We sell construction toys online and want a small tracked rover towing a four-wheeled trailer, built by a child from clip-together bricks and driven from a phone. Families buy it as a middle-priced gift, about 20,000 a year.

1. It must fit the bricks that our customers own: 8.0 mm grid, studs 4.9 mm across and 1.7 mm high, bricks 9.6 mm and plates 3.2 mm high, pin holes 4.9 mm, cross-shaped axles 4.75 mm across.
2. Built, with the trailer straight: at most 190 mm long, 95 mm wide, 60 mm high and 160 g.
3. It carries 50 g on the trailer at 0.2 m/s or more on a hard floor, and drives forward, backs up and turns with that load.
4. It crosses a 3 mm carpet edge without grounding. The trailer stays on by itself, yet a child can take it off.
5. Half an hour of driving per charge, at 3.7 V like our other powered blocks, charged from a USB lead. A hand switch stops it without the phone.
6. The power unit must also couple to those blocks. They are 31.8 mm square with 4 mm corner radii, stand on the same studs, hold together by magnets, and are live at two neighbouring upright corners, 4 to 6 mm above the underside. One output must also take clip leads.
7. Holding a track still, shorting an output or reversing a plug must do no lasting harm.
8. It ships by parcel post and must survive 1 m drops in its box. Most returns are for dead electrics or one lost piece, so customers must be able to replace pieces themselves.
9. EN 71, EN 62115 and ASTM F963, ages 8 and up. The cell and magnets must be out of reach without a tool.
10. We have moulding, machining, sheet metal and assembly shops, and regular suppliers of castings, springs, circuit boards, cells, motors, wire goods, textiles and print.

# The design

**What the floor asks of the tracks**

I estimate 80 g for the tractor, 50 g for the trailer and 50 g for the load. Each track then carries 0.4 N. Even at a friction of 1, the floor can only take 0.4 N x 16 mm = 6 mN m from each track. More torque spins the track, so 12 mN m rated per side is ample. The harder cases are a child holding a drive axle, which stalls the motor at about 45 mN m, and a turn with the loaded trailer.

**Two motors in a 95 mm width**

Each track needs its own motor to steer. A motor with coaxial gearing comes to 31.8 mm long, four studs. Two end to end on one axle would put 64 mm between the side rails and make the tractor about 113 mm wide. So they lie across the chassis one behind the other, 32 mm apart: the front one drives the right track, the rear one the left. The other end of each axle line is an idler. The tractor is 81 mm over its axle heads.

The motor cases are part of the frame. They press onto plates below and carry the seat and power unit on their own studs. Holed bricks, seven studs long, form the rails and guide the axles.

**Three stages, not two or four**

A 10 mm brushed motor turns at 16,300 rpm. Each planetary stage has a 9-tooth sun, three 12-tooth planets and a 33-tooth ring: 1 + 33/9 = 4.67. Three stages give 101.6 and 160 rpm. Two would run at over 1 m/s with only 12/4.67 = 2.6 mN m; four would crawl at 0.05 m/s.

The teeth are module 0.3, so all three stages fit in one ring 13.0 x 11.9 mm outside. At stall each output planet post carries 45/(3 x 3.15) = 4.8 N. At a 1 mm lever on a 1.5 mm post that is 14 MPa, against a yield of about 60 for acetal. Planets and pinion are nylon, and carriers and ring acetal, with grease between them.

**A track that slips before anything breaks**

A toothed belt would pass the full stall torque and need a tensioner to stop it jumping. I use a smooth elastomer band over the tips of two 24-tooth gears per axle. Its inside measures 141.6 mm as moulded and its path is 145.1 mm, so it stretches 2.5% and pulls with about 0.8 N in each run. At a friction of 0.4 over half a turn, a new band passes 0.9 N x 13.6 mm = 12 mN m: twice what the floor takes, and well under stall. Lugs on the band run in the 4.0 mm gap between the paired gears and keep it on.

**A hitch that lets both halves keep their feet**

A rigid drawbar would make the tracks drag the trailer sideways in every turn. A plain ball at fixed height would lift one half at a carpet edge. Instead the drawbar ends in an eye that floats on an upright split pin, 2.6 mm down and about 5 mm up. Its 5.9 mm waist on the 5.6 mm pin flares both ways, so it can tilt 12 degrees. The barbs are 6.5 mm across with ramps on both sides: it snaps on and pulls off.

The drawbar's shoulders meet a fence on the tow plate at 30 degrees of swing, before a tyre reaches a track.

With through axles, paired wheels would scrub in turns. Each wheel has its own stub axle in two deck bricks. The hub, not the tyre, bears on the deck and keeps the tyre 0.9 mm clear.

**The power unit**

The other powered blocks fix its footprint at 31.8 mm. An AAA cell is 44.5 mm long, so ordinary cells are out. A 25 x 16 x 5 mm lithium pouch of 150 mAh fits under the control board. It is a high-rate type, 1.5 A continuous, because two stalled motors take 0.8 A.

The board is to hold the radio, charger and motor drivers for three outputs. Each bridge limits itself to 0.5 A, and a shorted output tells the radio to cut the outputs. A resettable fuse in each gearmotor opens in a long stall. Reversing a two-pin plug only reverses the motor.

Sprung contacts wrap two corners, with magnets behind them. Two nickel-plated brass posts take clips on one output. Two screws from below close the unit over the cell and magnets.

**Materials and how the pieces are made**

At 20,000 a year, with stud fits of 0.02 mm, injection moulding is the only sensible way to make the bricks. Bricks, plates and rims are ABS, for stiffness and a steady grip. Axles, levers and half pins are acetal, because they turn or spring. Track gears are nylon, tracks and tyres thermoplastic elastomer, and the motor cases and power unit base polycarbonate.

Most plates part at the underside and need no slides; side holes and side studs do. Tall walls have 0.6 degrees of draft. The posts are turned, and the contacts stamped from phosphor bronze strip. Motors, cell, magnets, screws, switch, sockets and plugs are bought.

**Leads**

Two coiled two-core leads run from the top of the power unit. One goes down the right rear corner to the rear motor. The other goes down the left side, flat over the rail, to the front motor, with a slack loop between the motors. The belly is open there, so a finger reaches the plug on the finished rover. The trailer has no wiring.

**Who assembles what**

The factory stacks planets and carriers upright on the output carrier, lowers the ring over them and presses in the motor. The case is then welded shut. The power unit is closed with its screws.

The child presses the motors on their plates, adds rails and leads, pushes on gears and axles, and stretches the tracks over. Bodywork, trailer and power unit follow. Any brick, axle or track can be replaced by hand; a failed gearmotor is replaced whole.

**Check against the brief**

- Brick grid: met in the dimensions. The grip, about 4 N a stud by estimate, is to be tested; it depends on moulds lapped to 0.02 mm.
- Size: met, at 167 mm long, 85 mm over the tyres and 54 mm over the loops of the leads.
- Mass: met by estimate, at about 130 g.
- Speed: not shown. 160 rpm at the band's 13.6 mm radius is 0.23 m/s, but the load and 2 ohm of bridge and fuses slow the motor. It must hold 140 rpm, or a faster one is needed.
- Backing up with 50 g: to be tested. Turning with it: missed, and the weakest point: on paper a tight turn fails. Once the drawbar meets the fence, the trailer must be dragged round. It resists with about 1.0 N x 20 mm = 20 N mm times friction, while the tracks offer 0.8 N x 32 mm = 26 and must also scrub themselves round, which takes 0.8 N x 16 mm = 13. The trailer's tyres need a harder, slicker grade with at most half the tracks' friction, which leaves 10 + 13 = 23. That grade has still to be found by trial, because the tyre's 17.0 mm bore must also stretch 14% over the rim's 19.4 mm ridge, and 84% to come off the 31.2 mm core that moulds its hollow.
- 3 mm edge: to be tested. There is 3.7 mm under the belly on the flat, but the tow plate's tail reaches 24 mm behind the rear axle and can touch the floor as the nose climbs, if the band is too stiff. Nothing backs the band between its gears: with the edge midway, its tension resists a 1.5 mm dent with only 4 x 0.8 N x 1.5/32 = 0.15 N, against 0.4 N of weight on each track. So the front gears settle on the carpet, and the tail sinks 24 x 3/32 = 2.3 mm, which leaves 1.4 mm. Backing onto the edge, the tail clears it by only 0.7 mm. With the tractor up and the trailer still down, the eye uses its 2.6 mm of float and is lifted the last 0.4 mm.
- Trailer on and off by hand: to be tested. It stays on over the edge, which lifts the eye 3 mm of its 5.
- Half an hour: 0.15 Ah / (2 x 0.15 A) = 0.5 h at rated torque, before the radio's share. The floor asks for less torque, but this is to be tested.
- 3.7 V: met by the cell. USB charging and hand switch: the USB socket and the circuit aren't in the model yet, and must be drawn and tried.
- Coupling and clip leads: the contacts stand 4.1 to 6.0 mm above the underside, as asked. Contact force and magnet pull are to be tested.
- Stall and shorts: to be tested, above all the cut-off on a shorted output. A held track slips at 12 mN m and trips no fuse, so its wear must be measured too. Reversed plug: met.
- Parcel drops and the toy standards: to be tested. The posts' C360 brass holds about 3% lead and must become a lead-free grade. Cell and magnets behind screws: met.
- Customer repair: met for the bricks and running gear, and for dead electrics by swapping a gearmotor, lead or power unit whole.
- Price: not costed. Thirty-five kinds of moulded piece are a heavy tooling bill at this volume, unless the standard bricks serve other kits too.

Two more points stay open. The tracks have no tensioner, and a band that loses half its tension passes only the floor's 6 mN m: its creep must be measured, and its length set to suit. There are no encoders, so straight running depends on matched motors, whose spread must be agreed with the supplier.

**Tyres that hold too well**

The model that follows still has the soft trailer tyres. They hold up release, since the rover must turn with its load.

design.py (build123d, millimetres) builds the pieces and their assembly, and ends with product, the parts list, where each made piece names the folder of its shop programs. Its other words: bodies: what moves as one, the first standing still; joins: how the copies of a body hold; joints: a tree, each at 0 in the pose drawn; stops: copies that meet at the end of a range; couples: gears, screws, belts and cables; rolls: how it runs on the floor; cables: drawn only; order: each copy with the way it comes from, and how far; show: about six seconds of the product at work; along: threaded on before the wire is fixed; carries: the load of its use; yearly: how many are made in a year; spec: the ratings, loads, sizes and flows of such a product; drives: what moves each axis; tools: tool points with their payload. Part 1 of 2:

FILE: design.py
"""Brick-built tracked rover with a four-wheeled trailer. x forward, y left, z up, origin under the rear track axles."""

import functools
import math

from build123d import *


# ---------------------------------------------------------------- the common brick system
PITCH = 8.0
PLAY = 0.1  # a piece stands this far inside its grid cell
PLATE = 3.2
BRICK = 9.6
ROOF = 1.0  # the thinnest wall of a brick
STUD_D, STUD_H, STUD_BORE = 4.9, 1.7, 3.0
GRIP = 0.02  # interference of a stud between its line contacts, about 4 N a stud; the moulds are lapped to it
SOCKET_D = STUD_D - GRIP
SOCKET_H = 2.0  # room for a stud under a plate
PLATE_WALL, PLATE_RIB = 1.2, 0.8  # a rib on the wall meets each stud
TUBE_D = PITCH * math.sqrt(2) - SOCKET_D
TUBE_BORE = 4.4
PIN_D = PITCH - SOCKET_D
HOLE_D, HOLE_Z = 4.9, 5.8  # pin hole, and its height in a brick
RECESS_D, RECESS_H = 6.2, 0.8
HOLE_BOSS_D = 6.9
UNIT = PITCH - 2 * PLAY  # length of a hub, ring or beam hole
AXLE_D, AXLE_RIB = 4.75, 1.8  # cross axle
AXLE_END_R = 0.7
AXLE_EASE, BORE_CORNER_R = 0.06, 0.15  # room round an axle in a cross bore
HUB_GRIP, GEAR_GRIP = 0.03, 0.08  # across two tips of an axle: in a closed hub, and in a gear's slotted one
STOP_D, STOP_DIMPLE = 6.0, (1.2, 0.1)
LEAD_IN = 0.3
DRAFT = 0.6  # on walls over 3 mm, which stand square on the bricks
NOTCH_DRAFT = 3
SLOPE, NOTCH_SLOPE = math.tan(math.radians(DRAFT)), math.tan(math.radians(NOTCH_DRAFT))

# ---------------------------------------------------------------- tracks and gears
GEAR_MODULE, GEAR_TEETH, GEAR_FACE = 1.0, 24, 3.8
GEAR_TIP_R, GEAR_ROOT_R, GEAR_BACKLASH = 12.9, 10.7, 0.15
GEAR_RIM_R, GEAR_WEB = 9.5, 1.2
GEAR_BOSS_D, GEAR_HUB_D = 6.6, 6.8
GEAR_SLOT = (17.0, 1.2)
GEAR_DIMPLE_R, GEAR_DIMPLE = 8.0, (1.6, 0.2)
GEAR_GATE_XY, GEAR_GATE_POCKET_D, GATE_POCKET_H = 1.4, 5.2, 0.4  # a pocket in which the gate breaks off
WHEELBASE = 4 * PITCH
TRACK_Y = 4 * PITCH
TRACK_W = 13.6
TRACK_R, TRACK_STRAIGHT = 12.6, 31.2  # inside, as moulded: 2.5% of stretch over the tooth tips gives 0.8 N of tension at 50 Shore A
TRACK_BAND, TRACK_BLOCK_H = 1.5, 1.8
TRACK_BLOCKS, TRACK_BLOCK_L, TRACK_BEVEL = 20, 4.6, 3.0
TRACK_FIRST_BLOCK = 2.1  # along the top run, from its front end
LUG, LUG_H, LUG_TAPER = 3.5, 2.1, 14
DRIVE_AXLE_L, IDLER_AXLE_L = 29.2, 23.6  # under the stop
GEAR_ANGLES = {"right drive": 48, "right idler": 120, "left drive": 15, "left idler": 70}

# ---------------------------------------------------------------- levels of the tractor
AXLE_Z = TRACK_R + TRACK_BAND + TRACK_BLOCK_H
RAIL_Z = AXLE_Z - HOLE_Z
MOTOR_Z = RAIL_Z - PLATE
BELLY_Z = MOTOR_Z - PLATE
DECK_Z = RAIL_Z + BRICK + PLATE
TOP_Z = DECK_Z + PLATE
RAIL_Y = 2.5 * PITCH
FLANGE = 1.6
FRONT_X = 5 * PITCH + FLANGE

# ---------------------------------------------------------------- cab
SLOPE_TOE = 2.0
SEAT_TOP, SEAT_LEAN, SEAT_BACK, SEAT_CORNER_R = 15.8, 3.4, 2.0, 1.6
SEAT_PANEL, SEAT_PANEL_PITCH = (5.4, 8.0, 0.2), 6.4
DISH_H, DISH_RIM = 2.2, 0.9
LUG_OUT, LUG_DEEP, LUG_ROOF, LUG_LIP, LUG_HOLE = 4.4, 4.4, 1.4, 2.8, 2.2
LUG_ROOT = 0.25  # how far a lug reaches into its plate
DOME_D, DOME_H = 6.9, 6.5
PIVOT_Z = 3.7
LEVER_T, LEVER_PINCH = 1.6, 0.06  # the sprung cheeks' grip, which keeps a lever set
LEVER_L, LEVER_ROOT, LEVER_ROD_D, LEVER_BALL_D = 13.5, 2.6, 1.8, 3.1
LEVER_HEAD_R, LEVER_HEAD_ARC, LEVER_HUB_R = 3.1, (-14, 55), 1.9
PIP_D, PIP_H, PIP_RAMP = 1.2, 0.1, 1.5
LEVER_ANGLES, LEVER_RANGE = (17, 30), (-4, 143)
EYE_D, HALF_PIN_FLANGE_D = 7.3, 6.1
BARB_D, BARB_FLATS, SLIT_W, SLIT_L = 5.24, 3.0, 1.2, 6.3  # each leg closes 0.21 to pass a pin hole
BARB_RAMP, BARB_LAND = 35, 0.05  # degrees from the axis, on both sides, so that it also lets go

# ---------------------------------------------------------------- trailer
HITCH_X = -2 * PITCH
HITCH_ANGLE = 20
HITCH_SWING, HITCH_TILT = 30, 12  # each way: the swing ends at the tow plate's fence, before a tyre reaches a track
HITCH_PIN_D, HITCH_PIN_H, HITCH_PIN_BORE, HITCH_BARB_D, HITCH_SLIT_L = 5.6, 11.4, 3.2, 6.5, 9.0
HITCH_WAIST_D, HITCH_WAIST_H, HITCH_FLARE, HITCH_EYE_R = 5.9, 0.8, 20, 5.4  # the eye widens both ways from its waist
FENCE_X, FENCE_T, FENCE_H = 3.4, 1.5, 10.0  # its ends stand so far ahead of the pin
HITCH_BLOCK_R = 2.0
DRAWBAR_L = 54.0  # middle of the deck to the hitch
TRAILER_AXLES_X = (2 * PITCH, -3 * PITCH)
TRAILER_AXLE_L = IDLER_AXLE_L + PITCH  # a stub for each wheel, so that they turn singly
HITCH_BLOCK_H, HITCH_STUD_Z = 12.6, 7.3
TOW_PLATE_STUDS, DRAWBAR_STUDS, DRAWBAR_X = 6, 6, 3 * PITCH
BEAM_HOLES, BEAM_POCKET = 7, 1.6
BEAM_POCKET_H = 2.4
TYRE_R, TYRE_W, TYRE_Y = 18.5, 17.4, 33.7
TYRE_SEAM = (0.3, 0.1)  # width and height of the seam round the centre rib
TYRE_FACE_R = (11.6, 14.9)  # the flat of the side wall
TYRE_RIB, TYRE_STEP = 3.3, 5.8  # from the middle plane
TYRE_GROOVE_R, TYRE_STEP_R, TYRE_SHOULDER_R = 16.8, (18.0, 17.2), 16.3
TYRE_SHOULDER_BEVEL = 1.0
TYRE_BLOCKS, TYRE_GROOVE_W = 15, 4.1
TYRE_WALL, TYRE_INSIDE_R, BEAD_STRETCH = 1.2, (12.1, 13.9), 0.2
RIM_R, RIM_W, RIM_BORE_R = 8.7, 10.4, 7.2
RIDGE_R, RIDGE_W = 9.7, 4.6
RIM_WEB_Z, RIM_WEB = 1.7, 1.3
RIM_CUP_D, RIM_CUP_Z, RIM_HUB_D = 7.0, -2.0, 7.2
RIM_CUP_WALL, RIM_LEAD_IN, RIM_LEAN = 1.0, 1.8, 0.07  # the lean is its draft
RIM_HUB_Z = 3 * PITCH + PLAY - TYRE_Y  # the hub takes the side thrust, and keeps the tyre 0.9 off the deck
RIM_HOLES, RIM_HOLE_D, RIM_HOLE_R = 6, 1.7, 5.7
BED_Z = TYRE_R - HOLE_Z

# ---------------------------------------------------------------- battery cube
CUBE, CUBE_R, CUBE_H = 4 * PITCH - 2 * PLAY, 4.0, 2 * BRICK
CUBE_BASE_H, CUBE_WALL, CUBE_EDGE_R = 3.8, 1.2, 0.5
CUBE_FLOOR_Z = PLATE
NOTCH, NOTCH_R, NOTCH_Z = 7.6, 1.0, 13.4
POST_XY = 1.5 * PITCH
PORT_X, PORT_PITCH = 11.0, 4.3
BOARD, BOARD_R, BOARD_T, BOARD_Z = 28.6, 2.5, 1.0, 11.1
SCREW_Y, SCREW_D, SCREW_L, SCREW_SEAT_Z = 11.7, 1.7, 8.0, 9.7
SCREW_HEAD_D, SCREW_HEAD_H = 3.2, 1.4
PILLAR_D, PILLAR_BORE, SCREW_CLEAR, SCREW_PILOT, PILOT_DEPTH, BOSS_D = 5.9, 3.7, 2.0, 1.3, 6.1, 3.8
LIP, LIP_L, LIP_H = 1.2, 6.0, 1.2
LEDGE, LEDGE_R = (3.1, 19.6), 0.6
CELL, CELL_EDGE_R, CELL_POCKET, TAPE = (25.0, 16.0, 5.0), 1.0, (26.0, 16.6), (20.0, 12.0, 0.2)
SOUND_AT, SOUND_HOLES, SOUND_HOLE_D, SOUND_PITCH = (-9.5, -12.6), 3, 1.6, 2.8
MAGNET_D, MAGNET_H, MAGNET_XY = 3.0, 2.0, 12.4
SWITCH_Y, SWITCH_BODY, SWITCH_TRAVEL = 8.0, (3.0, 9.0, 1.6), 3.0
SLIDER, SLIDER_T, SWITCH_WINDOW = (2.6, 1.4, 1.0), 1.0, 5.4
USB_X, USB_Y, USB_W, USB_H = -6.8, 11.6, 8.4, 3.2  # USB Micro-B
USB_PEG, USB_PEG_D, USB_TAB, USB_TAB_SLOT = (2.5, -1.46), 0.85, (3.5, 1.24), (1.3, 0.6)  # the USB Micro-B socket's land pattern
CELL_LEAD_D, CELL_PIN_PITCH = 0.6, 1.2  # JST ACH, 3 pins: plus, minus, thermistor
CELL_SOCKET_AT, CELL_SOCKET, CELL_PLUG, CELL_PLUG_KEY = (6.2, 11.2), (5.4, 4.3, 1.4), (4.0, 3.3, 1.1), 0.4
CONTACT_PROUD, CONTACT_GIVE = 0.2, 0.3  # it stands out of the cube
CONTACT_LIFT = 0.3  # it hangs clear of the base, so that its leg takes no push from the board
CONTACT_T, CONTACT_H, CONTACT_R, CONTACT_BEND_R = 0.3, 2.2, CUBE_R + CONTACT_PROUD, 0.6
CONTACT_FLAT, CONTACT_HOOK, CONTACT_ARM, CONTACT_LEG, CONTACT_DRILL, BACKING = 0.6, 1.9, 6.4, 0.6, 0.9, 1.1
POST_H, POST_D, POST_RING_D, POST_RING_H, POST_NECK = 7.5, 4.6, 5.4, 0.6, 1.5
POST_BORE, POST_BORE_H = 3.4, 2.0
POST_RIBS, POST_RIB_PITCH, POST_GROOVE = 4, 0.9, (0.5, 0.2)
POST_FOOT_D, POST_FOOT_H, POST_PIN_D, POST_PIN_L, POST_DRILL = 3.4, 0.5, 2.4, 1.8, 2.6

# ---------------------------------------------------------------- leads: 2-pin connectors of 2.0 mm pitch
PIN_PITCH, PIN_WIRE, PIN_DRILL = 2.0, 0.5, 0.8
PORT, PORT_TAIL = (4.4, 2.4, 3.5), 1.2
PLUG, PLUG_PIN_L = (4.4, 2.2, 8.0), 3.0
CORE_D, COIL_R, COIL_PITCH = 1.7, 1.2, 4.5

# ---------------------------------------------------------------- gearmotor, from its output face inward
SHELL_L, SHELL_W = 4 * PITCH - 2 * PLAY, 2 * PITCH - 2 * PLAY
SHELL_BELOW, SHELL_ABOVE = AXLE_Z - MOTOR_Z, DECK_Z - AXLE_Z
SHELL_WALL, SHELL_FRONT, SHELL_RIB = 1.2, 2.0, 1.1
PEG_D, PEG_H, PEG_Y = 1.2, 1.4, 5.7
GUIDE_U, GUIDE = 20.5, (3.0, 1.0)  # two tabs that set the halves to each other at the motor's end
DIRECTOR, WELD_TRAP = (0.45, 0.4), (0.5, 0.2)  # width and height of the energy director, and of the groove that it melts into
MODULE, PRESSURE_ANGLE, BACKLASH = 0.3, 25, 0.03
ADDENDUM, DEDENDUM = 0.9 * MODULE, 1.15 * MODULE
SUN_TEETH, PLANET_TEETH, RING_TEETH, PLANETS, STAGES = 9, 12, 33, 3, 3
STAGE_RATIO = 1 + RING_TEETH / SUN_TEETH
ORBIT_R = MODULE * (SUN_TEETH + PLANET_TEETH) / 2
PLANET_FACE, END_PLAY, DISC_T, DISC_D, DISC_ROOM = 1.8, 0.1, 0.8, 8.4, 0.5
STAGE_L = PLANET_FACE + 2 * END_PLAY + DISC_T
PLANET_POST_D, RUN, SMALL_LEAD_IN = 1.5, 0.1, 0.15
TOOTH_BEVEL, THRUST_LAND = 0.25, 0.3  # the teeth's ends fall away from a land round the bore, and so find their mesh
SPINDLE_D, SPINDLE_L, SHAFT_FLAT, PINION_GRIP = 0.8, 0.7, 0.1, 0.02
OUTPUT_D, OUTPUT_DEPTH = 7.0, 5.4
RING_U = OUTPUT_DEPTH + DISC_T
RING_DEPTH = STAGES * STAGE_L - DISC_T
RING_SIZE, RING_CORNER = (13.0, 11.9), 3.0
CAN_U = RING_U + RING_DEPTH + DISC_T
CAN_D, CAN_FLATS, CAN_L, CAN_WALL = 10.0, 8.0, 12.0, 0.4  # M10 can
CAN_BOSS_D, CAN_BOSS_H, CAN_BOSS_GRIP, CAN_FRONT, CAN_ROOM_L = 4.0, 0.7, 0.02, 1.0, 9.0
ARMATURE_D, ARMATURE_L = 6.0, 7.0
TAB_Y, TAB, TAB_L, TAB_DRILL = 3.2, (0.7, 0.2), 2.0, 0.9
PORT_BOARD, PORT_BOARD_R, PORT_BOARD_T = (13.0, 11.4), 0.5, 0.8
PORT_BOARD_U = SHELL_L - SHELL_WALL - PLAY - PORT[1] - PORT_BOARD_T
SIDE_PORT_PIN_X = 2.4
MOTOR_RPM, OUTPUT_RPM = 16300, 160

ON_FLOOR = (Align.CENTER, Align.CENTER, Align.MIN)
HANGING = (Align.CENTER, Align.CENTER, Align.MAX)
SIDES = (-1, 1)


# ================================================================ shared features
def span(studs):
    return studs * PITCH - 2 * PLAY


def grid(nx, ny, z=0.0):
    return [((i - (nx - 1) / 2) * PITCH, (j - (ny - 1) / 2) * PITCH, z) for i in range(nx) for j in range(ny)]


def turned(points):
    """A solid of revolution about z from (radius, z) corners."""
    with BuildPart() as part:
        with BuildSketch(Plane.XZ):
            Polygon(*points, align=None)
        revolve(axis=Axis.Z)
    return part.part


@functools.cache
def stud(hollow=False):
    r, bore = STUD_D / 2, STUD_BORE / 2 if hollow else 0
    return turned([(bore, 0), (r, 0), (r, STUD_H - LEAD_IN), (r - LEAD_IN, STUD_H), (bore, STUD_H)])


@functools.cache
def pin_hole(drafted=False):
    """A pin hole with a counterbore at each end, along z about the origin; drafted, it widens both ways from its middle."""
    r, recess, half = HOLE_D / 2, RECESS_D / 2, UNIT / 2
    land = half - RECESS_H
    end = [(r + (land * NOTCH_SLOPE if drafted else 0), land), (recess - (RECESS_H * NOTCH_SLOPE if drafted else 0), land), (recess, half), (0, half)]
    return turned([*((x, -z) for x, z in reversed(end)), *([(r, 0)] if drafted else []), *end])


def stud_socket():
    """A drafted round hole, up from z = 0, whose four upright flats grip a stud on lines."""
    r, depth = (STUD_D + PLAY) / 2, STUD_H + PLAY
    with BuildPart() as part:
        Cone(r, r - depth * SLOPE, depth, align=ON_FLOOR)
        Box(SOCKET_D, SOCKET_D, depth, align=ON_FLOOR, mode=Mode.INTERSECT)
    return part.part


def cross(across, rib):
    with BuildSketch() as sketch:
        Rectangle(across, rib)
        Rectangle(rib, across)
        Circle(across / 2, mode=Mode.INTERSECT)
    return sketch.sketch


def cross_bore(grip):
    """Two crossed slots that clear a cross axle's flanks; the flat ends of one pinch a pair of its round tips."""
    with BuildSketch() as sketch:
        RectangleRounded(AXLE_D + 2 * AXLE_EASE, AXLE_RIB + AXLE_EASE, BORE_CORNER_R)
        RectangleRounded(AXLE_RIB + AXLE_EASE, AXLE_D - grip, BORE_CORNER_R)
    return sketch.sketch


def cross_mouth():
    """The lead-in of a cross bore that runs up from z = 0."""
    return turned([(0, 0), (AXLE_D / 2 + LEAD_IN / 2, 0), (AXLE_RIB / 2, 2 * LEAD_IN), (0, 2 * LEAD_IN)])


@functools.cache
def underside(nx, ny, depth=SOCKET_H, corner=0.0, ribbed=False):
    """The room under a brick: its walls, tubes and pins grip the studs below."""
    draft = DRAFT if depth > 3 else 0
    size = ((nx - 1) * PITCH + SOCKET_D, (ny - 1) * PITCH + SOCKET_D)
    with BuildPart() as room:
        with BuildSketch():
            RectangleRounded(*size, corner) if corner else Rectangle(*size)
            if ribbed:
                Rectangle(span(nx) - 2 * PLATE_WALL, span(ny) - 2 * PLATE_WALL)
                with GridLocations(PITCH, size[1] + PLATE_WALL, nx, 2):
                    Rectangle(PLATE_RIB, PLATE_WALL, mode=Mode.SUBTRACT)
                with GridLocations(size[0] + PLATE_WALL, PITCH, 2, ny):
                    Rectangle(PLATE_WALL, PLATE_RIB, mode=Mode.SUBTRACT)
        extrude(amount=depth, taper=draft)
        r, bore, lean = (TUBE_D if ny > 1 else PIN_D) / 2, TUBE_BORE / 2, depth * SLOPE if draft else 0
        inside = [(bore - lean, depth), (bore, 0)] if ny > 1 else [(0, depth), (0, 0)]
        with Locations(*grid(nx - 1, max(ny - 1, 1))):
            add(turned([(r, 0), (r + lean, depth), *inside]), mode=Mode.SUBTRACT)
    return room.part


@functools.cache
def plate(nx, ny):
    with BuildPart() as part:
        with BuildSketch():
            Rectangle(span(nx), span(ny))
        extrude(amount=PLATE, taper=DRAFT)
        add(underside(nx, ny, ribbed=True), mode=Mode.SUBTRACT)
        with Locations(*grid(nx, ny, PLATE)):
            add(stud())
    return part.part


def involute(module, teeth, tip_r, root_r, thinning, angle=20):
    """The outline of a spur gear with a tooth on +x."""
    pitch_r = module * teeth / 2
    base_r = pitch_r * math.cos(math.radians(angle))
    inv = lambda r: math.tan(a := math.acos(min(base_r / r, 1))) - a
    half = lambda r: math.degrees((math.pi * module / 2 - thinning) / (2 * pitch_r) + inv(pitch_r) - inv(r))
    at = lambda r, degrees: Vector(r, 0).rotate(Axis.Z, degrees)
    foot_r = max(base_r, root_r)
    flank = (foot_r, (foot_r + tip_r) / 2, tip_r)
    with BuildSketch() as sketch:
        with BuildLine():
            for k in range(teeth):
                middle, step = 360 * k / teeth, 360 / teeth
                for side in SIDES:
                    ThreePointArc(*(at(r, middle + side * half(r)) for r in flank))
                    if foot_r > root_r:
                        Line(at(root_r, middle + side * half(foot_r)), at(foot_r, middle + side * half(foot_r)))
                ThreePointArc(at(tip_r, middle - half(tip_r)), at(tip_r, middle), at(tip_r, middle + half(tip_r)))
                ThreePointArc(at(root_r, middle + half(foot_r)), at(root_r, middle + step / 2), at(root_r, middle + step - half(foot_r)))
        make_face()
    return sketch.sketch


# ================================================================ bricks and plates
def make_plate_1x2():
    return plate(2, 1)


def make_round_plate():
    """A 2 x 2 disc with a domed underside."""
    r = span(2) / 2
    with BuildPart() as part:
        with Locations(*grid(2, 2)):
            add(stud())
        Cylinder(r, STUD_H, align=ON_FLOOR, mode=Mode.INTERSECT)
        with BuildSketch(Plane.XZ):
            with BuildLine():
                Polyline((0, -DISH_H), (0, 0), (r, 0), (r, -DISH_RIM))
                TangentArc((0, -DISH_H), (r, -DISH_RIM), tangent=(1, 0))
            make_face()
        revolve(axis=Axis.Z)
    return part.part


def make_plate_2x3():
    return plate(3, 2)


def make_plate_2x4():
    return plate(4, 2)


def make_plate_2x6():
    return plate(6, 2)


def holed_brick(n):
    holes = grid(n - 1, 1, HOLE_Z)
    with BuildPart() as room:
        add(underside(n, 1, BRICK - ROOF))
        with BuildSketch(Plane.XZ):
            with Locations(*((x, z + BRICK / 2) for x, _, z in holes)):
                SlotCenterToCenter(BRICK, HOLE_BOSS_D, rotation=90)
        extrude(amount=PITCH, both=True, mode=Mode.SUBTRACT)
    with BuildPart() as part:
        with BuildSketch():
            Rectangle(span(n), UNIT)
        extrude(amount=BRICK, taper=DRAFT)
        add(room.part, mode=Mode.SUBTRACT)
        with Locations(*holes):
            add(pin_hole(), rotation=(90, 0, 0), mode=Mode.SUBTRACT)
        with Locations(*grid(n, 1, BRICK)):
            add(stud(hollow=True))
    return part.part


def make_holed_brick_1x7():
    return holed_brick(7)


def make_holed_brick_1x8():
    return holed_brick(8)


def make_beam():
    """Two shallow flats in each hole grip a stud across the beam; along it, the holes' draft leaves room for the scatter of the pitch."""
    with BuildPart() as hole:
        add(pin_hole(drafted=True))
        with GridLocations(1, SOCKET_D + ROOF, 1, 2):
            Box(PITCH, ROOF, UNIT - 2 * RECESS_H, mode=Mode.SUBTRACT)
    edge = UNIT / 2 - SHELL_WALL
    with BuildPart() as pocket:
        with BuildSketch():
            Polygon((0, edge - BEAM_POCKET), (BEAM_POCKET / 2, edge), (-BEAM_POCKET / 2, edge), align=None)
        extrude(amount=BEAM_POCKET_H, taper=2 * DRAFT)
        mirror(about=Plane.XZ)
        mirror(about=Plane.XY.offset(UNIT / 2))
    with BuildPart() as part:
        with BuildSketch():
            SlotOverall(span(BEAM_HOLES), UNIT)
        extrude(amount=UNIT, taper=DRAFT)
        with Locations(*grid(BEAM_HOLES, 1, UNIT / 2)):
            add(hole.part, mode=Mode.SUBTRACT)
        with Locations(*grid(BEAM_HOLES - 1, 1)):
            add(pocket.part, mode=Mode.SUBTRACT)
    return part.part


def make_bracket():
    """A 1 x 2 plate with a 2 x 2 flange that hangs from its front edge."""
    flange_x = PITCH / 2 + FLANGE
    with BuildPart() as part:
        with BuildSketch():
            Rectangle(UNIT, span(2))
        extrude(amount=PLATE, taper=DRAFT)
        with BuildSketch(Plane.YZ):
            with Locations((0, PLATE / 2)):
                Trapezoid(span(2), PLATE, 90 - DRAFT)
        extrude(amount=flange_x)
        with BuildSketch(Plane.XZ):
            Polygon((PITCH / 2, 0), (PITCH / 2 + span(2) * SLOPE, PLATE - span(2)), (flange_x, PLATE - span(2)), (flange_x, 0), align=None)
        extrude(amount=span(2) / 2, both=True)
        for side in SIDES:
            with BuildSketch(Plane.YZ):
                edge = side * span(2) / 2
                Polygon((edge, 0), (edge, -span(2)), (edge - side * span(2) * SLOPE, -span(2)), align=None)
            extrude(amount=PITCH, both=True, mode=Mode.SUBTRACT)
        add(underside(2, 1), rotation=(0, 0, 90), mode=Mode.SUBTRACT)
        with Locations(*grid(1, 2, PLATE)):
            add(stud())
        with Locations(Pos(flange_x, 0, PLATE - PITCH) * Rot(0, 90, 0)):
            with Locations(*grid(2, 2)):
                add(stud(hollow=True))
    return part.part


def make_ring_plate():
    """A 1 x 2 plate with a pin hole across its +x half."""
    with BuildPart() as part:
        with BuildSketch():
            Rectangle(span(2), UNIT)
        extrude(amount=BRICK + PLAY, taper=DRAFT)
        with BuildSketch(Plane.XZ):
            Rectangle(2 * PITCH, PLATE, align=(Align.CENTER, Align.MIN))
            with Locations((PITCH / 2, HOLE_Z)):
                Circle(EYE_D / 2)
                Rectangle(EYE_D, HOLE_Z, align=(Align.CENTER, Align.MAX))
        extrude(amount=PITCH, both=True, mode=Mode.INTERSECT)
        add(underside(2, 1), mode=Mode.SUBTRACT)
        with Locations((PITCH / 2, 0, HOLE_Z)):
            add(pin_hole(), rotation=(90, 0, 0), mode=Mode.SUBTRACT)
        with Locations((-PITCH / 2, 0, PLATE)):
            add(stud())
    return part.part


LUG_HOLES = [(0, side * (span(2) + LUG_OUT) / 2, (PLATE + LEAD_IN) / 2) for side in SIDES]


def make_nose_plate():
    """A 2 x 2 plate with a drilled lug at each side."""
    with BuildPart() as lugs:
        with BuildSketch():
            Rectangle(LUG_LIP, span(2) + 2 * LUG_OUT, align=(Align.MIN, Align.CENTER))
        extrude(amount=LUG_DEEP, taper=DRAFT)
        with BuildSketch(Plane.XZ):
            Polygon((LUG_ROOF - PLAY, 0), (PITCH, 0), (PITCH, PLATE), (LUG_ROOF, PLATE), align=None)
        extrude(amount=2 * PITCH, both=True, mode=Mode.SUBTRACT)
        with BuildSketch():
            Rectangle(span(2), span(2) - 2 * LUG_ROOT)
        extrude(amount=LUG_DEEP, taper=-DRAFT, mode=Mode.SUBTRACT)
        with Locations(*LUG_HOLES):
            Cylinder(LUG_HOLE / 2, 2 * LUG_ROOF, rotation=(0, 90, 0), mode=Mode.SUBTRACT)
    with BuildPart() as part:
        add(plate(2, 2))
        add(lugs.part)
    return part.part


def make_curved_slope():
    """Two studs long: the toe at -x sits on one level, the notch at +x one plate higher."""
    end = span(2) / 2
    with BuildPart() as part:
        with BuildSketch():
            Rectangle(span(2), UNIT)
        extrude(amount=2 * PLATE + PLAY, taper=DRAFT)
        with BuildSketch(Plane.XZ):
            with BuildLine():
                Polyline((-end, SLOPE_TOE), (-end, 0), (-LEAD_IN, 0), (-PLAY, PLATE), (end, PLATE), (end, 2 * PLATE))
                TangentArc((end, 2 * PLATE), (-end, SLOPE_TOE), tangent=(-1, 0))
            make_face()
        extrude(amount=PITCH, both=True, mode=Mode.INTERSECT)
        with Locations((-PITCH / 2, 0, 0), (PITCH / 2, 0, PLATE)):
            add(stud_socket(), mode=Mode.SUBTRACT)
    return part.part


def make_seat():
    rear = -span(2) / 2
    on_back = lambda z: (rear + SEAT_BACK - SEAT_LEAN * z / SEAT_TOP, z)
    with BuildPart() as part:
        with BuildSketch(Plane.XZ) as profile:
            Polygon((rear, 0), (-rear, 0), (-rear - PLATE * SLOPE, PLATE), on_back(PLATE), on_back(SEAT_TOP), (rear - SEAT_LEAN, SEAT_TOP), align=None)
            fillet(profile.vertices().sort_by_distance(on_back(PLATE))[0], PLATE)
        extrude(amount=PITCH, both=True)
        with BuildSketch(Plane.YZ) as front:
            with Locations((0, SEAT_TOP / 2)):
                Trapezoid(span(2), SEAT_TOP, 90 - DRAFT)
            fillet(front.vertices().group_by(Axis.Y)[-1], SEAT_CORNER_R)
        extrude(amount=2 * PITCH, both=True, mode=Mode.INTERSECT)
        x, z = on_back(SEAT_TOP - SEAT_CORNER_R - SEAT_PANEL[1] / 2)
        with Locations(Pos(x, 0, z) * Rot(0, -math.degrees(math.atan2(SEAT_LEAN, SEAT_TOP)), 0)):
            with GridLocations(1, SEAT_PANEL_PITCH, 1, 2):
                Box(2 * SEAT_PANEL[2], SEAT_PANEL[0], SEAT_PANEL[1], mode=Mode.SUBTRACT)
        add(underside(2, 2), mode=Mode.SUBTRACT)
        with Locations(*grid(2, 2, PLATE)[2:]):
            add(stud())
    return part.part


SLOT_W, SLOT_FLOOR = LEVER_T - LEVER_PINCH, STUD_H + PLAY


def pip_grooves():
    """They rise from the socket and end over the pivot, so that the mould's core draws out of them."""
    with BuildPart() as part:
        with BuildSketch(Plane.XZ):
            with Locations((0, PIVOT_Z)):
                Circle(PIP_D / 2)
                Rectangle(PIP_D, PIVOT_Z, align=(Align.CENTER, Align.MAX))
        extrude(amount=LEVER_T / 2 + PIP_H + PLAY / 2, both=True)
    return part.part


def make_lever_base():
    """The slot runs down into the socket, so the two cheeks spring on the skirt alone."""
    r, ramp_z = DOME_D / 2, DOME_H - PIP_RAMP
    shoulder = (r - (DOME_H - r) * SLOPE, DOME_H - r)
    with BuildPart() as part:
        with BuildSketch(Plane.XZ):
            with BuildLine():
                Polyline((0, DOME_H), (0, 0), (r, 0), shoulder)
                TangentArc((0, DOME_H), shoulder, tangent=(1, 0))
            make_face()
        revolve(axis=Axis.Z)
        add(stud_socket(), mode=Mode.SUBTRACT)
        with Locations((0, 0, SLOT_FLOOR)):
            Box(2 * DOME_D, SLOT_W, DOME_H, align=ON_FLOOR, mode=Mode.SUBTRACT)
        add(pip_grooves(), mode=Mode.SUBTRACT)
        with BuildSketch(Plane.YZ):  # the pips' lead-in
            mouth = LEVER_T / 2 + PIP_H + PLAY
            Polygon((-SLOT_W / 2, ramp_z), (SLOT_W / 2, ramp_z), (mouth, DOME_H), (-mouth, DOME_H), align=None)
        extrude(amount=PIP_D / 2, both=True, mode=Mode.SUBTRACT)
    return part.part


def make_lever():
    """Its pivot is the z axis: two domed pips hold it down in its base, and its hub lies over the stud."""
    with BuildPart() as part:
        with BuildSketch():
            with BuildLine():
                arc = CenterArc((0, 0), LEVER_HEAD_R, LEVER_HEAD_ARC[0], LEVER_HEAD_ARC[1] - LEVER_HEAD_ARC[0])
                Polyline(arc @ 0, (0, 0), arc @ 1)
            make_face()
            Circle(LEVER_HUB_R)
        extrude(amount=LEVER_T / 2, both=True)
        with BuildSketch(Plane.XZ):
            with BuildLine():
                dome = TangentArc((0, LEVER_T / 2 + PIP_H), (PIP_D / 2, LEVER_T / 2), tangent=(1, 0))
                Polyline(dome @ 1, (PIP_D / 2, 0), (0, 0), dome @ 0)
            make_face()
            mirror(about=Plane.XZ)
        revolve(axis=Axis.Z)
        with Locations(Pos(LEVER_ROOT, 0, 0) * Rot(0, 90, 0)):
            Cone(LEVER_T / 2 - PLAY / 2, LEVER_ROD_D / 2, LEVER_L - LEVER_HEAD_R, align=ON_FLOOR)
        with Locations((LEVER_L, 0, 0)):
            Sphere(LEVER_BALL_D / 2)
    return part.part


def split_pin(d, barb_d, bore, slit_l, root):
    """A hollow pin that rises from its tip at z = 0, with a slit along x and a barb on each leg; root: the (radius, z) corners of its other end."""
    r, barb, run = d / 2, barb_d / 2, 1 / math.tan(math.radians(BARB_RAMP))
    crest = (barb - r + PLAY / 2) * run
    foot, top = crest + BARB_LAND + (barb - r) * run, root[-1][1]
    with BuildPart() as part:
        add(turned([(bore / 2, top), (bore / 2 - top * SLOPE, 0), (r - PLAY / 2, 0), (barb, crest), (barb, crest + BARB_LAND), (r, foot), *root]))
        with BuildSketch(Plane.YZ):
            SlotOverall(2 * slit_l, SLIT_W, rotation=90)
        extrude(amount=d, both=True, mode=Mode.SUBTRACT)
        with GridLocations(BARB_FLATS + PITCH, 1, 2, 1):
            Box(PITCH, PITCH, foot + PLAY, align=ON_FLOOR, mode=Mode.SUBTRACT)
    return part.part


def make_half_pin():
    """A hollow stud above z = 0, a split pin below."""
    flange, seat = HALF_PIN_FLANGE_D / 2, UNIT - RECESS_H + PLAY / 2
    with BuildPart() as part:
        with Locations((0, 0, -UNIT)):
            add(split_pin(AXLE_D, BARB_D, STUD_BORE, SLIT_L, [(AXLE_D / 2, seat), (flange, seat), (flange, UNIT)]))
        add(stud(hollow=True))
    return part.part


# ================================================================ hitch
HITCH_AT = Pos(HITCH_X, 0, BED_Z - PLATE / 2)


def make_tow_plate():
    """A 2 x 6 plate across the tractor. On its tail stand a split pin, along which the drawbar's eye floats, and the fence that ends the trailer's swing."""
    r, pin = span(2) / 2, HITCH_PIN_D / 2
    tail = lambda inset: Pos(HITCH_X, 0) * (Circle(r - inset) + Rectangle(-HITCH_X - r + PLAY - inset, 2 * (r - inset), align=(Align.MIN, Align.CENTER)))
    outline, pocket = tail(0), tail(FENCE_T)
    with BuildPart() as part:
        add(plate(TOW_PLATE_STUDS, 2), rotation=(0, 0, 90))
        extrude(outline, amount=PLATE, taper=DRAFT)
        extrude(pocket, amount=PLATE_WALL, mode=Mode.SUBTRACT)
        with Locations((HITCH_X, 0, PLATE_WALL)):
            Cylinder(HITCH_PIN_BORE / 2, PLATE, align=ON_FLOOR, mode=Mode.SUBTRACT)
        with Locations(Pos(HITCH_X, 0, PLATE + HITCH_PIN_H) * Rot(180, 0, 0) * Rot(0, 0, 90)):
            add(split_pin(HITCH_PIN_D, HITCH_BARB_D, HITCH_PIN_BORE, HITCH_SLIT_L, [(pin, HITCH_PIN_H - LEAD_IN), (pin + LEAD_IN, HITCH_PIN_H)]))
        with BuildPart(mode=Mode.PRIVATE) as fence:
            lean = FENCE_H * SLOPE
            add(turned([(r - PLAY - FENCE_T, 0), (r - PLAY, 0), (r - PLAY - lean, FENCE_H), (r - PLAY - FENCE_T + lean, FENCE_H)]))
            split(bisect_by=Plane((FENCE_X, 0, 0), z_dir=(1, 0, -SLOPE)))
        with Locations((HITCH_X, 0, PLATE)):
            add(fence.part)
    return part.part


def make_drawbar():
    """A 2 x 6 plate that runs on at its full width to an eye. The eye's narrow waist lets it tilt on the pin; its two shoulders meet the fence."""
    eye_x, half, swing = DRAWBAR_L - DRAWBAR_X, span(2) / 2, math.radians(HITCH_SWING)
    waist, mouth = HITCH_WAIST_D / 2, HITCH_WAIST_D / 2 + (PLATE - HITCH_WAIST_H) / 2 * math.tan(math.radians(HITCH_FLARE))
    root, corner, tip = span(DRAWBAR_STUDS) / 2 - PLAY, eye_x + (FENCE_X - half * math.sin(swing)) / math.cos(swing), eye_x + FENCE_X / math.cos(swing)
    with BuildPart() as part:
        add(plate(DRAWBAR_STUDS, 2))
        with BuildSketch():
            Polygon((root, -half), (corner, -half), (tip, 0), (corner, half), (root, half), align=None)
        extrude(amount=PLATE, taper=DRAFT)
        with Locations((eye_x, 0, 0)):
            Cone(HITCH_EYE_R, HITCH_EYE_R - PLATE * SLOPE, PLATE, align=ON_FLOOR)
            add(turned([(0, 0), (mouth, 0), *((waist, (PLATE + side * HITCH_WAIST_H) / 2) for side in SIDES), (mouth, PLATE), (0, PLATE)]), mode=Mode.SUBTRACT)
    return part.part


def make_hitch_block():
    """A smooth-topped 2 x 2 brick with a hole in its top and in each side, and two studs at the back; its round front corners pass the cube."""
    with BuildPart() as part:
        with BuildSketch() as outline:
            Rectangle(span(2), span(2))
            fillet(outline.vertices().group_by(Axis.X)[-1], HITCH_BLOCK_R)
        extrude(amount=HITCH_BLOCK_H, taper=DRAFT)
        with BuildSketch(Plane.YZ):
            with Locations((0, HITCH_BLOCK_H / 2)):
                Trapezoid(span(2), HITCH_BLOCK_H, 90 - DRAFT)
        extrude(amount=-span(2) / 2)
        add(underside(2, 2, HITCH_BLOCK_H - SHELL_WALL), mode=Mode.SUBTRACT)
        with Locations((0, 0, HITCH_BLOCK_H)):
            Cylinder(HOLE_D / 2, STUD_H + PLAY, align=HANGING, mode=Mode.SUBTRACT)
        for side in SIDES:
            with Locations(Pos(0, side * span(2) / 2, HOLE_Z) * Rot(90, 0, 0)):
                Cylinder(RECESS_D / 2, RECESS_H, mode=Mode.SUBTRACT)
                Cylinder(HOLE_D / 2, PITCH / 2, mode=Mode.SUBTRACT)
            with Locations(Pos(-span(2) / 2, side * PITCH / 2, HITCH_STUD_Z) * Rot(0, -90, 0)):
                add(stud())
    return part.part


# ================================================================ running gear
def make_gear():
    with BuildPart() as part:
        extrude(Rot(0, 0, 180 / GEAR_TEETH) * involute(GEAR_MODULE, GEAR_TEETH, GEAR_TIP_R, GEAR_ROOT_R, GEAR_BACKLASH), amount=GEAR_FACE / 2, both=True)
        for side in SIDES:
            with BuildSketch(Plane.XY.offset(side * GEAR_WEB / 2)):
                Circle(GEAR_RIM_R)
            extrude(amount=side * GEAR_FACE, mode=Mode.SUBTRACT)
        with BuildSketch():
            Circle(GEAR_HUB_D / 2)
            with GridLocations(PITCH, PITCH, 2, 2):
                Circle(GEAR_BOSS_D / 2)
        extrude(amount=UNIT / 2, both=True)
        with BuildSketch():
            add(cross_bore(GEAR_GRIP))
            SlotOverall(*GEAR_SLOT)
            with GridLocations(PITCH, PITCH, 2, 2):
                Circle(HOLE_D / 2)
        extrude(amount=UNIT, both=True, mode=Mode.SUBTRACT)
        with Locations((0, GEAR_DIMPLE_R, GEAR_WEB / 2)):
            Cylinder(GEAR_DIMPLE[0] / 2, GEAR_DIMPLE[1], align=HANGING, mode=Mode.SUBTRACT)
        with Locations((0, 0, -UNIT / 2)):
            Cylinder(GEAR_GATE_POCKET_D / 2, GATE_POCKET_H, align=ON_FLOOR, mode=Mode.SUBTRACT)
    return part.part


def track_stations():
    """Where the blocks stand on the outside of the band, with x along it and y outward."""
    r = TRACK_R + TRACK_BAND
    half = TRACK_STRAIGHT + math.pi * r
    places = []
    for k in range(TRACK_BLOCKS):
        turn, s = divmod(TRACK_FIRST_BLOCK + 2 * half * k / TRACK_BLOCKS, half)
        bend = math.degrees(max(s - TRACK_STRAIGHT, 0) / r)
        places.append(Rot(0, 0, 180 * turn) * Pos(TRACK_STRAIGHT / 2 - min(s, TRACK_STRAIGHT), 0) * Rot(0, 0, bend) * Pos(0, r))
    return places


def make_track():
    outer = TRACK_R + TRACK_BAND
    with BuildPart() as tread:
        with BuildSketch():
            SlotCenterToCenter(TRACK_STRAIGHT, 2 * (outer + TRACK_BLOCK_H))
        extrude(amount=TRACK_W / 2 - LEAD_IN, both=True)
        chamfer(tread.edges().filter_by(Plane.XY).group_by(Axis.Z)[-1], TRACK_BLOCK_H, TRACK_BEVEL, reference=tread.faces().sort_by(Axis.Z)[-1])
        chamfer(tread.edges().filter_by(Plane.XY).group_by(Axis.Z)[0], TRACK_BLOCK_H, TRACK_BEVEL, reference=tread.faces().sort_by(Axis.Z)[0])
        with BuildSketch():
            with Locations(*track_stations()):
                with Locations((0, TRACK_BLOCK_H / 2)):
                    Trapezoid(TRACK_BLOCK_L + PLAY, 2 * TRACK_BLOCK_H, 86)
        extrude(amount=TRACK_W, both=True, mode=Mode.INTERSECT)
    with BuildPart() as lug:
        with BuildSketch(Plane.XZ.offset(TRACK_BAND - LEAD_IN)):
            Rectangle(LUG, LUG)
        extrude(amount=LUG_H + LEAD_IN, taper=LUG_TAPER)
    with BuildPart() as part:
        with BuildSketch():
            SlotCenterToCenter(TRACK_STRAIGHT, 2 * outer)
            SlotCenterToCenter(TRACK_STRAIGHT, 2 * TRACK_R, mode=Mode.SUBTRACT)
        extrude(amount=TRACK_W / 2, both=True)
        add(tread.part)
        with Locations(*track_stations()):
            add(lug.part)
    return part.part


def cross_axle(length):
    """Along z from 0; its stop lies below z = 0."""
    with BuildPart() as part:
        Cylinder(AXLE_D / 2, length, align=ON_FLOOR)
        fillet(part.edges().filter_by(GeomType.CIRCLE).sort_by(Axis.Z)[-1], AXLE_END_R)
        extrude(cross(STOP_D, AXLE_RIB), amount=length, mode=Mode.INTERSECT)
        Cylinder(STOP_D / 2, RECESS_H - PLAY, align=HANGING)
        with Locations((0, 0, PLAY - RECESS_H)):
            Cone(STOP_DIMPLE[0] / 2, STOP_DIMPLE[0] / 4, STOP_DIMPLE[1], align=ON_FLOOR, mode=Mode.SUBTRACT)
    return part.part


def make_drive_axle():
    return cross_axle(DRIVE_AXLE_L)


def make_idler_axle():
    return cross_axle(IDLER_AXLE_L)


def make_trailer_axle():
    return cross_axle(TRAILER_AXLE_L)


def make_rim():
    """+z is the outer side, z = 0 the tyre's middle plane."""
    half, ridge, cup, hub = RIM_W / 2, RIDGE_W / 2, RIM_CUP_D / 2, RIM_HUB_D / 2
    under, cup_under, d = RIM_WEB_Z - RIM_WEB, RIM_CUP_Z - RIM_WEB, RIM_LEAN
    with BuildPart() as part:
        add(turned([(0, RIM_CUP_Z), (cup - d, RIM_CUP_Z), (cup, RIM_WEB_Z), (RIM_BORE_R - d, RIM_WEB_Z), (RIM_BORE_R, half), (RIM_R - d, half), (RIM_R, ridge), (RIDGE_R, ridge - LEAD_IN),
                    (RIDGE_R, LEAD_IN - ridge), (RIM_R, -ridge), (RIM_R - d, -half), (RIM_BORE_R, -half), (RIM_BORE_R - d, under), (cup + RIM_CUP_WALL, under), (cup + RIM_CUP_WALL - d, cup_under), (hub, cup_under),
                    (hub - d, RIM_HUB_Z), (0, RIM_HUB_Z)]))
        with BuildSketch():
            add(cross_bore(HUB_GRIP))
            with PolarLocations(RIM_HOLE_R, RIM_HOLES):
                Circle(RIM_HOLE_D / 2)
        extrude(amount=RIM_W, both=True, mode=Mode.SUBTRACT)
        with Locations((0, 0, RIM_HUB_Z)):
            Cone(HOLE_D / 2 + PLAY, HOLE_D / 2, RIM_LEAD_IN, align=ON_FLOOR, mode=Mode.SUBTRACT)
    return part.part


def make_tyre():
    side, bead, seat = TYRE_W / 2, RIM_R - BEAD_STRETCH, RIDGE_W / 2
    liner = TYRE_GROOVE_R - TYRE_WALL
    with BuildPart() as groove:
        with BuildSketch(Plane.XZ):
            with BuildLine():
                floor = TangentArc((TYRE_GROOVE_R, TYRE_RIB), (TYRE_FACE_R[1], side), tangent=(-0.05, 1))
                Polyline(floor @ 1, (TYRE_FACE_R[1], TYRE_W), (2 * TYRE_R, TYRE_W), (2 * TYRE_R, TYRE_RIB), floor @ 0)
            make_face()
        revolve(axis=Axis.Z)
        with BuildSketch(Plane.XY.offset(side + TYRE_SHOULDER_BEVEL)):
            with Locations((TYRE_R - TYRE_SHOULDER_BEVEL, 0)):
                RectangleRounded(PITCH, TYRE_GROOVE_W, TYRE_SHOULDER_BEVEL / 2)
        extrude(amount=-TYRE_W / 2, taper=2 * DRAFT, mode=Mode.INTERSECT)
    with BuildPart() as part:
        with BuildSketch(Plane.XZ):
            with BuildLine():
                seam = Polyline((TYRE_R, 0), (TYRE_R, TYRE_SEAM[0] / 2), (TYRE_R - TYRE_SEAM[1], TYRE_SEAM[0] / 2))
                tread = TangentArc(seam @ 1, (TYRE_STEP_R[0], TYRE_STEP), tangent=(0, 1))
                Polyline(tread @ 1, (TYRE_STEP_R[1], TYRE_STEP + PLAY), (TYRE_SHOULDER_R + LEAD_IN, side - TYRE_SHOULDER_BEVEL), (TYRE_SHOULDER_R - LEAD_IN, side), (TYRE_FACE_R[0], side), (bead, RIM_W / 2), (bead, seat),
                         (RIDGE_R + LEAD_IN, seat), (RIDGE_R + LEAD_IN, RIM_W / 2 - LEAD_IN), *((r, side - TYRE_WALL) for r in TYRE_INSIDE_R), (liner, TYRE_RIB), (liner, 0))
                mirror(about=Plane.XZ)
            make_face()
        revolve(axis=Axis.Z)
        with PolarLocations(0, TYRE_BLOCKS):
            add(groove.part, mode=Mode.SUBTRACT)
        with PolarLocations(0, TYRE_BLOCKS, 180 / TYRE_BLOCKS):
            add(groove.part, rotation=(180, 0, 0), mode=Mode.SUBTRACT)
    return part.part


# ================================================================ battery cube
def cube_outline(inset=0.0):
    with BuildSketch() as sketch:
        RectangleRounded(CUBE - 2 * inset, CUBE - 2 * inset, CUBE_R - inset)
    return sketch.sketch


SCREWS = [(0, side * SCREW_Y) for side in SIDES]
MAGNETS = [(MAGNET_XY, side * MAGNET_XY) for side in SIDES]
POSTS = [(POST_XY, side * POST_XY) for side in SIDES]
PORTS = [(PORT_X, k * PORT_PITCH) for k in (-1, 0, 1)]  # A, B, C
BOARD_TOP = BOARD_Z + BOARD_T
CORNER_XY = CUBE / 2 - CUBE_R
CONTACTS = [Pos(CORNER_XY, -CORNER_XY, CUBE_BASE_H) * Rot(0, 0, -90), Pos(CORNER_XY, CORNER_XY, CUBE_BASE_H)]
CONTACT_END = CONTACT_FLAT + CONTACT_BEND_R + CONTACT_T  # from the arc's centre to the outside of an arm
CONTACT_LEG_AT = (CONTACT_R - CONTACT_ARM + CONTACT_LEG / 2, CONTACT_T / 2 - CONTACT_END)
CONTACT_LEGS = [tuple((place * Pos(*CONTACT_LEG_AT)).position)[:2] for place in CONTACTS]
SWITCH_X = SWITCH_BODY[0] / 2 - BOARD / 2
SWITCH_PINS = [(SWITCH_X, SWITCH_Y + k * PIN_PITCH) for k in (-1.5, -0.5, 0.5, 1.5)]
WINDOWS = [(Pos(-CUBE / 2, SWITCH_Y), SWITCH_WINDOW, BOARD_TOP, BOARD_TOP + SWITCH_BODY[2]),  # place, width, sill, lintel
           (Pos(USB_X, CUBE / 2) * Rot(0, 0, -90), USB_W, BOARD_TOP - LEAD_IN, BOARD_TOP + USB_H)]


def contact_backing():
    """The rib that a corner contact hooks round, and that stops it before it takes a set."""
    r, end = CONTACT_R - CONTACT_T - CONTACT_GIVE, CONTACT_FLAT + PLAY
    with BuildPart() as rib:
        with BuildSketch():
            for inset, mode in ((0, Mode.ADD), (BACKING, Mode.SUBTRACT)):
                with BuildSketch(mode=mode) as side:
                    with Locations((-end, -end)):
                        Rectangle(r + end - inset, r + end - inset, align=Align.MIN)
                    fillet(side.vertices().sort_by_distance((r, r))[0], r - inset)
        extrude(amount=CONTACT_H)
    return rib.part


def make_cube_base():
    inner = CUBE / 2 - CUBE_WALL - PLAY
    with BuildPart() as part:
        extrude(Pos(0, 0, CUBE_BASE_H) * cube_outline(), amount=-CUBE_BASE_H, taper=DRAFT)
        add(underside(4, 4, corner=SOCKET_D / 2), mode=Mode.SUBTRACT)
        with BuildSketch(Plane.XY.offset(CUBE_FLOOR_Z)):
            Rectangle(*CELL_POCKET)
            with Locations(*MAGNETS):
                Circle((MAGNET_D + PLAY) / 2)
        extrude(amount=PLATE, mode=Mode.SUBTRACT)
        with Locations(SOUND_AT):
            with GridLocations(SOUND_PITCH, 1, SOUND_HOLES, 1):
                Cylinder(SOUND_HOLE_D / 2, CUBE_BASE_H, align=ON_FLOOR, mode=Mode.SUBTRACT)
        with BuildSketch(Plane.XY.offset(CUBE_BASE_H)):
            with Locations((LIP / 2 - inner, -PITCH / 2)):
                Rectangle(LIP, LIP_L)
        extrude(amount=LIP_H)
        with BuildSketch(Plane.XY.offset(CUBE_BASE_H)):
            with Locations((inner, 0)):
                Rectangle(*LEDGE, align=(Align.MAX, Align.CENTER))
            with Locations((inner - LIP, 0)):
                RectangleRounded(LEDGE[0], LEDGE[1] - 2 * LIP, LEDGE_R, align=(Align.MAX, Align.CENTER), mode=Mode.SUBTRACT)
        extrude(amount=BOARD_Z - CUBE_BASE_H, taper=DRAFT)
        with Locations(*CONTACTS):
            add(contact_backing())
        for place, width, sill, lintel in WINDOWS:  # tongues that close the cover's windows up to their sills
            with BuildPart(mode=Mode.PRIVATE) as tongue:
                with BuildSketch(Plane(Pos(0, 0, CUBE_BASE_H) * place)):
                    Rectangle(CUBE_WALL + PLAY, 2 * width, align=(Align.MIN, Align.CENTER))
                extrude(amount=sill - CUBE_BASE_H, taper=DRAFT)
                add(notch(Pos(0, 0, CUBE_BASE_H) * place, PITCH, width - 2 * PLAY, lintel - CUBE_BASE_H), mode=Mode.INTERSECT)
            add(tongue.part)
        with Locations(*((x, y, CUBE_BASE_H) for x, y in SCREWS)):
            Cone(PILLAR_D / 2 - PLAY / 2, PILLAR_D / 2 - 1.5 * PLAY, BOARD_Z - CUBE_BASE_H, align=ON_FLOOR)
        with Locations(*((x, y, SOCKET_H) for x, y in SCREWS)):
            Cone(PILLAR_BORE / 2, PILLAR_BORE / 2 - PLAY, SCREW_SEAT_Z - SOCKET_H, align=ON_FLOOR, mode=Mode.SUBTRACT)
            Cylinder(PILLAR_BORE / 2, SOCKET_H, align=HANGING, mode=Mode.SUBTRACT)
            Cylinder(SCREW_CLEAR / 2, CUBE_H, align=ON_FLOOR, mode=Mode.SUBTRACT)
    return part.part

def cube_block(inset=0.0):
    """The cover's outside, or a surface so far within it."""
    with BuildPart() as block:
        extrude(Pos(0, 0, CUBE_BASE_H) * cube_outline(inset), amount=CUBE_H - inset - CUBE_BASE_H, taper=DRAFT)
        with BuildSketch(Plane.XY.offset(NOTCH_Z - inset)):
            with Locations(*((CUBE / 2, side * CUBE / 2) for side in SIDES)):
                RectangleRounded(2 * (NOTCH + inset), 2 * (NOTCH + inset), NOTCH_R + inset)
        extrude(amount=PITCH, taper=-DRAFT, mode=Mode.SUBTRACT)
    return block.part


def notch(place, length, width, height):
    """An opening from the edge of a shell, with the draft that its shut-off needs."""
    with BuildPart() as part:
        with BuildSketch(Plane(place)):
            Rectangle(length + 2 * height * NOTCH_SLOPE, width + 2 * height * NOTCH_SLOPE)
        extrude(amount=height, taper=NOTCH_DRAFT)
    return part.part


def cube_openings():
    corners = [notch(place * Pos(CONTACT_R - CONTACT_END, CONTACT_R - CONTACT_END), *[2 * (CONTACT_R + CONTACT_GIVE)] * 2, CONTACT_H + PLAY) for place in CONTACTS]
    r = POST_RING_D / 2 + 1.5 * PLAY
    posts = [Pos(x, y) * turned([(0, CUBE_BASE_H), (r + PLAY, CUBE_BASE_H), (r, NOTCH_Z), (0, NOTCH_Z)]) for x, y in POSTS]
    return corners + posts + [notch(Pos(0, 0, CUBE_BASE_H) * place, 2 * (CUBE_WALL + LEAD_IN), width, lintel - CUBE_BASE_H) for place, width, _, lintel in WINDOWS]


def make_cube_cover():
    with BuildPart() as part:
        add(cube_block())
        round_notches = part.edges().filter_by_position(Axis.Z, NOTCH_Z - PLAY, CUBE_H - PLAY).filter_by(lambda edge: max(abs(edge.center().X), abs(edge.center().Y)) > (CUBE - CUBE_R) / 2)
        fillet([*part.edges().group_by(Axis.Z)[-1], *round_notches], CUBE_EDGE_R)
        add(cube_block(CUBE_WALL), mode=Mode.SUBTRACT)
        with Locations(*grid(4, 4, CUBE_H)[:12]):
            add(stud())
        with Locations(*((x, y, BOARD_TOP) for x, y in SCREWS)):
            Cone(BOSS_D / 2 - PLAY, BOSS_D / 2, CUBE_H - ROOF - BOARD_TOP, align=ON_FLOOR)
            Cylinder(SCREW_PILOT / 2, PILOT_DEPTH, align=ON_FLOOR, mode=Mode.SUBTRACT)
        with BuildSketch(Plane.XY.offset(CUBE_H)):
            with Locations(*PORTS):
                Rectangle(PLUG[0] + 2 * LEAD_IN, PLUG[1] + 2 * LEAD_IN)
        extrude(amount=-CUBE_WALL, mode=Mode.SUBTRACT)
        add(cube_openings(), mode=Mode.SUBTRACT)
    return part.part


def pin_pair(x, y):
    return [(x + side * PIN_PITCH / 2, y) for side in SIDES]


def make_control_board():
    with BuildPart() as part:
        with BuildSketch():
            RectangleRounded(BOARD, BOARD, BOARD_R)
            with Locations(*SCREWS):
                Circle(SCREW_CLEAR / 2, mode=Mode.SUBTRACT)
            with Locations(*POSTS):
                Circle(POST_DRILL / 2, mode=Mode.SUBTRACT)
            with Locations(*(pin for port in PORTS for pin in pin_pair(*port)), *SWITCH_PINS):
                Circle(PIN_DRILL / 2, mode=Mode.SUBTRACT)
            with Locations(*CONTACT_LEGS):
                Circle(CONTACT_DRILL / 2, mode=Mode.SUBTRACT)
            for side in SIDES:
                with Locations((USB_X + side * USB_PEG[0], USB_Y + USB_PEG[1])):
                    Circle(USB_PEG_D / 2, mode=Mode.SUBTRACT)
                with Locations((USB_X + side * USB_TAB[0], USB_Y + USB_TAB[1])):
                    SlotOverall(*USB_TAB_SLOT, rotation=90, mode=Mode.SUBTRACT)
        extrude(amount=BOARD_T)
    return part.part


POST_SEAT = BOARD_TOP - NOTCH_Z


def post_profile():
    """(radius, z) of the post's outside from the top down; z = 0 is the floor of its notch, and its foot stands on the board."""
    ring, body, foot, pin = POST_RING_D / 2, POST_D / 2, POST_FOOT_D / 2, POST_PIN_D / 2
    second = POST_H - POST_RING_H - POST_NECK
    return [(ring, POST_H), (ring, POST_H - POST_RING_H), (body, POST_H - POST_RING_H), (body, second), (ring, second), (ring, second - POST_RING_H), (body, second - POST_RING_H),
            (body, POST_RING_H), (ring, POST_RING_H), (ring, POST_SEAT + POST_FOOT_H), (foot, POST_SEAT + POST_FOOT_H), (foot, POST_SEAT), (pin, POST_SEAT), (pin, POST_SEAT - POST_PIN_L)]


POST_GROOVES_Z = [POST_RING_H + k * POST_RIB_PITCH for k in range(POST_RIBS)]


def make_post():
    with BuildPart() as part:
        add(turned([(0, POST_H), *post_profile(), (0, POST_SEAT - POST_PIN_L)]))
        with Locations((0, 0, POST_H)):
            Cylinder(POST_BORE / 2, POST_BORE_H, align=HANGING, mode=Mode.SUBTRACT)
        for z in POST_GROOVES_Z:
            with BuildSketch(Plane.XZ):
                with Locations((POST_D / 2 - POST_GROOVE[1], z)):
                    Rectangle(POST_GROOVE[1], POST_GROOVE[0], align=Align.MIN)
            revolve(axis=Axis.Z, mode=Mode.SUBTRACT)
    return part.part


def make_corner_contact():
    """Wraps the corner between +x and +y; a hook at one end, an arm with the solder leg at the other."""
    r, end = CONTACT_R, CONTACT_END
    with BuildPart() as part:
        with BuildSketch(Plane.XY.offset(CONTACT_LIFT)) as strip:
            for inset, mode in ((0, Mode.ADD), (CONTACT_T, Mode.SUBTRACT)):
                with BuildSketch(mode=mode) as side:
                    with Locations((inset - end, inset - end)):
                        Rectangle(r + end - 2 * inset, r + end - 2 * inset, align=Align.MIN)
                    fillet(side.vertices().sort_by_distance((r, r))[0], r - inset)
                    fillet([side.vertices().sort_by_distance(corner)[0] for corner in ((r, -end), (-end, r))], CONTACT_BEND_R + CONTACT_T - inset)
            with Locations((0, r - CONTACT_HOOK)):
                Rectangle(PITCH, PITCH, align=Align.MAX, mode=Mode.SUBTRACT)
            with Locations((r - CONTACT_ARM, -end)):
                Rectangle(CONTACT_ARM - CONTACT_END, CONTACT_T, align=Align.MIN)
        extrude(amount=CONTACT_H - CONTACT_LIFT)
        with Locations((*CONTACT_LEG_AT, CONTACT_LIFT)):
            Box(CONTACT_LEG, CONTACT_T, BOARD_TOP - CUBE_BASE_H - CONTACT_LIFT, align=ON_FLOOR)
    return part.part


def make_cell():
    with BuildPart() as part:
        Box(*CELL, align=ON_FLOOR)
        fillet(part.edges().filter_by(Axis.X), CELL_EDGE_R)
    return part.part


def cell_plug_outline(play=0.0):
    """Its leads leave toward -y; the key on one side lets it in one way only."""
    with BuildSketch() as sketch:
        with Locations((0, -CELL_SOCKET[1] / 2)):
            Rectangle(CELL_PLUG[0] + play, CELL_PLUG[1] + play, align=(Align.CENTER, Align.MIN))
        with Locations((CELL_PLUG[0] / 2, 0)):
            Rectangle(2 * CELL_PLUG_KEY + play, 2 * CELL_PLUG_KEY + play)
    return sketch.sketch


def make_cell_socket():
    """It hangs under its board, which is at z = 0."""
    with BuildPart() as part:
        Box(*CELL_SOCKET, align=HANGING)
        extrude(Pos(0, 0, -CELL_SOCKET[2]) * cell_plug_outline(-GRIP), amount=CELL_PLUG[2], mode=Mode.SUBTRACT)
    return part.part


def make_cell_plug():
    with BuildPart() as part:
        extrude(cell_plug_outline(), amount=CELL_PLUG[2])
    return part.part


def make_cell_tape():
    with BuildPart() as part:
        Box(*TAPE, align=ON_FLOOR)
    return part.part


def make_magnet():
    with BuildPart() as part:
        Cylinder(MAGNET_D / 2, MAGNET_H, align=ON_FLOOR)
        chamfer(part.edges().filter_by(GeomType.CIRCLE), 0.15)
    return part.part


def make_screw():
    r, head = SCREW_D / 2, SCREW_HEAD_D / 2
    with BuildPart() as part:
        add(turned([(0, -SCREW_L), (0.2 * r, -SCREW_L), (r, 0.8 * SCREW_D - SCREW_L), (r, 0), (head, 0), (head, 0.6 * SCREW_HEAD_H), (0.7 * head, SCREW_HEAD_H), (0, SCREW_HEAD_H)]))
        extrude(Pos(0, 0, SCREW_HEAD_H) * cross(SCREW_D, 0.4), amount=-0.8, mode=Mode.SUBTRACT)
    return part.part
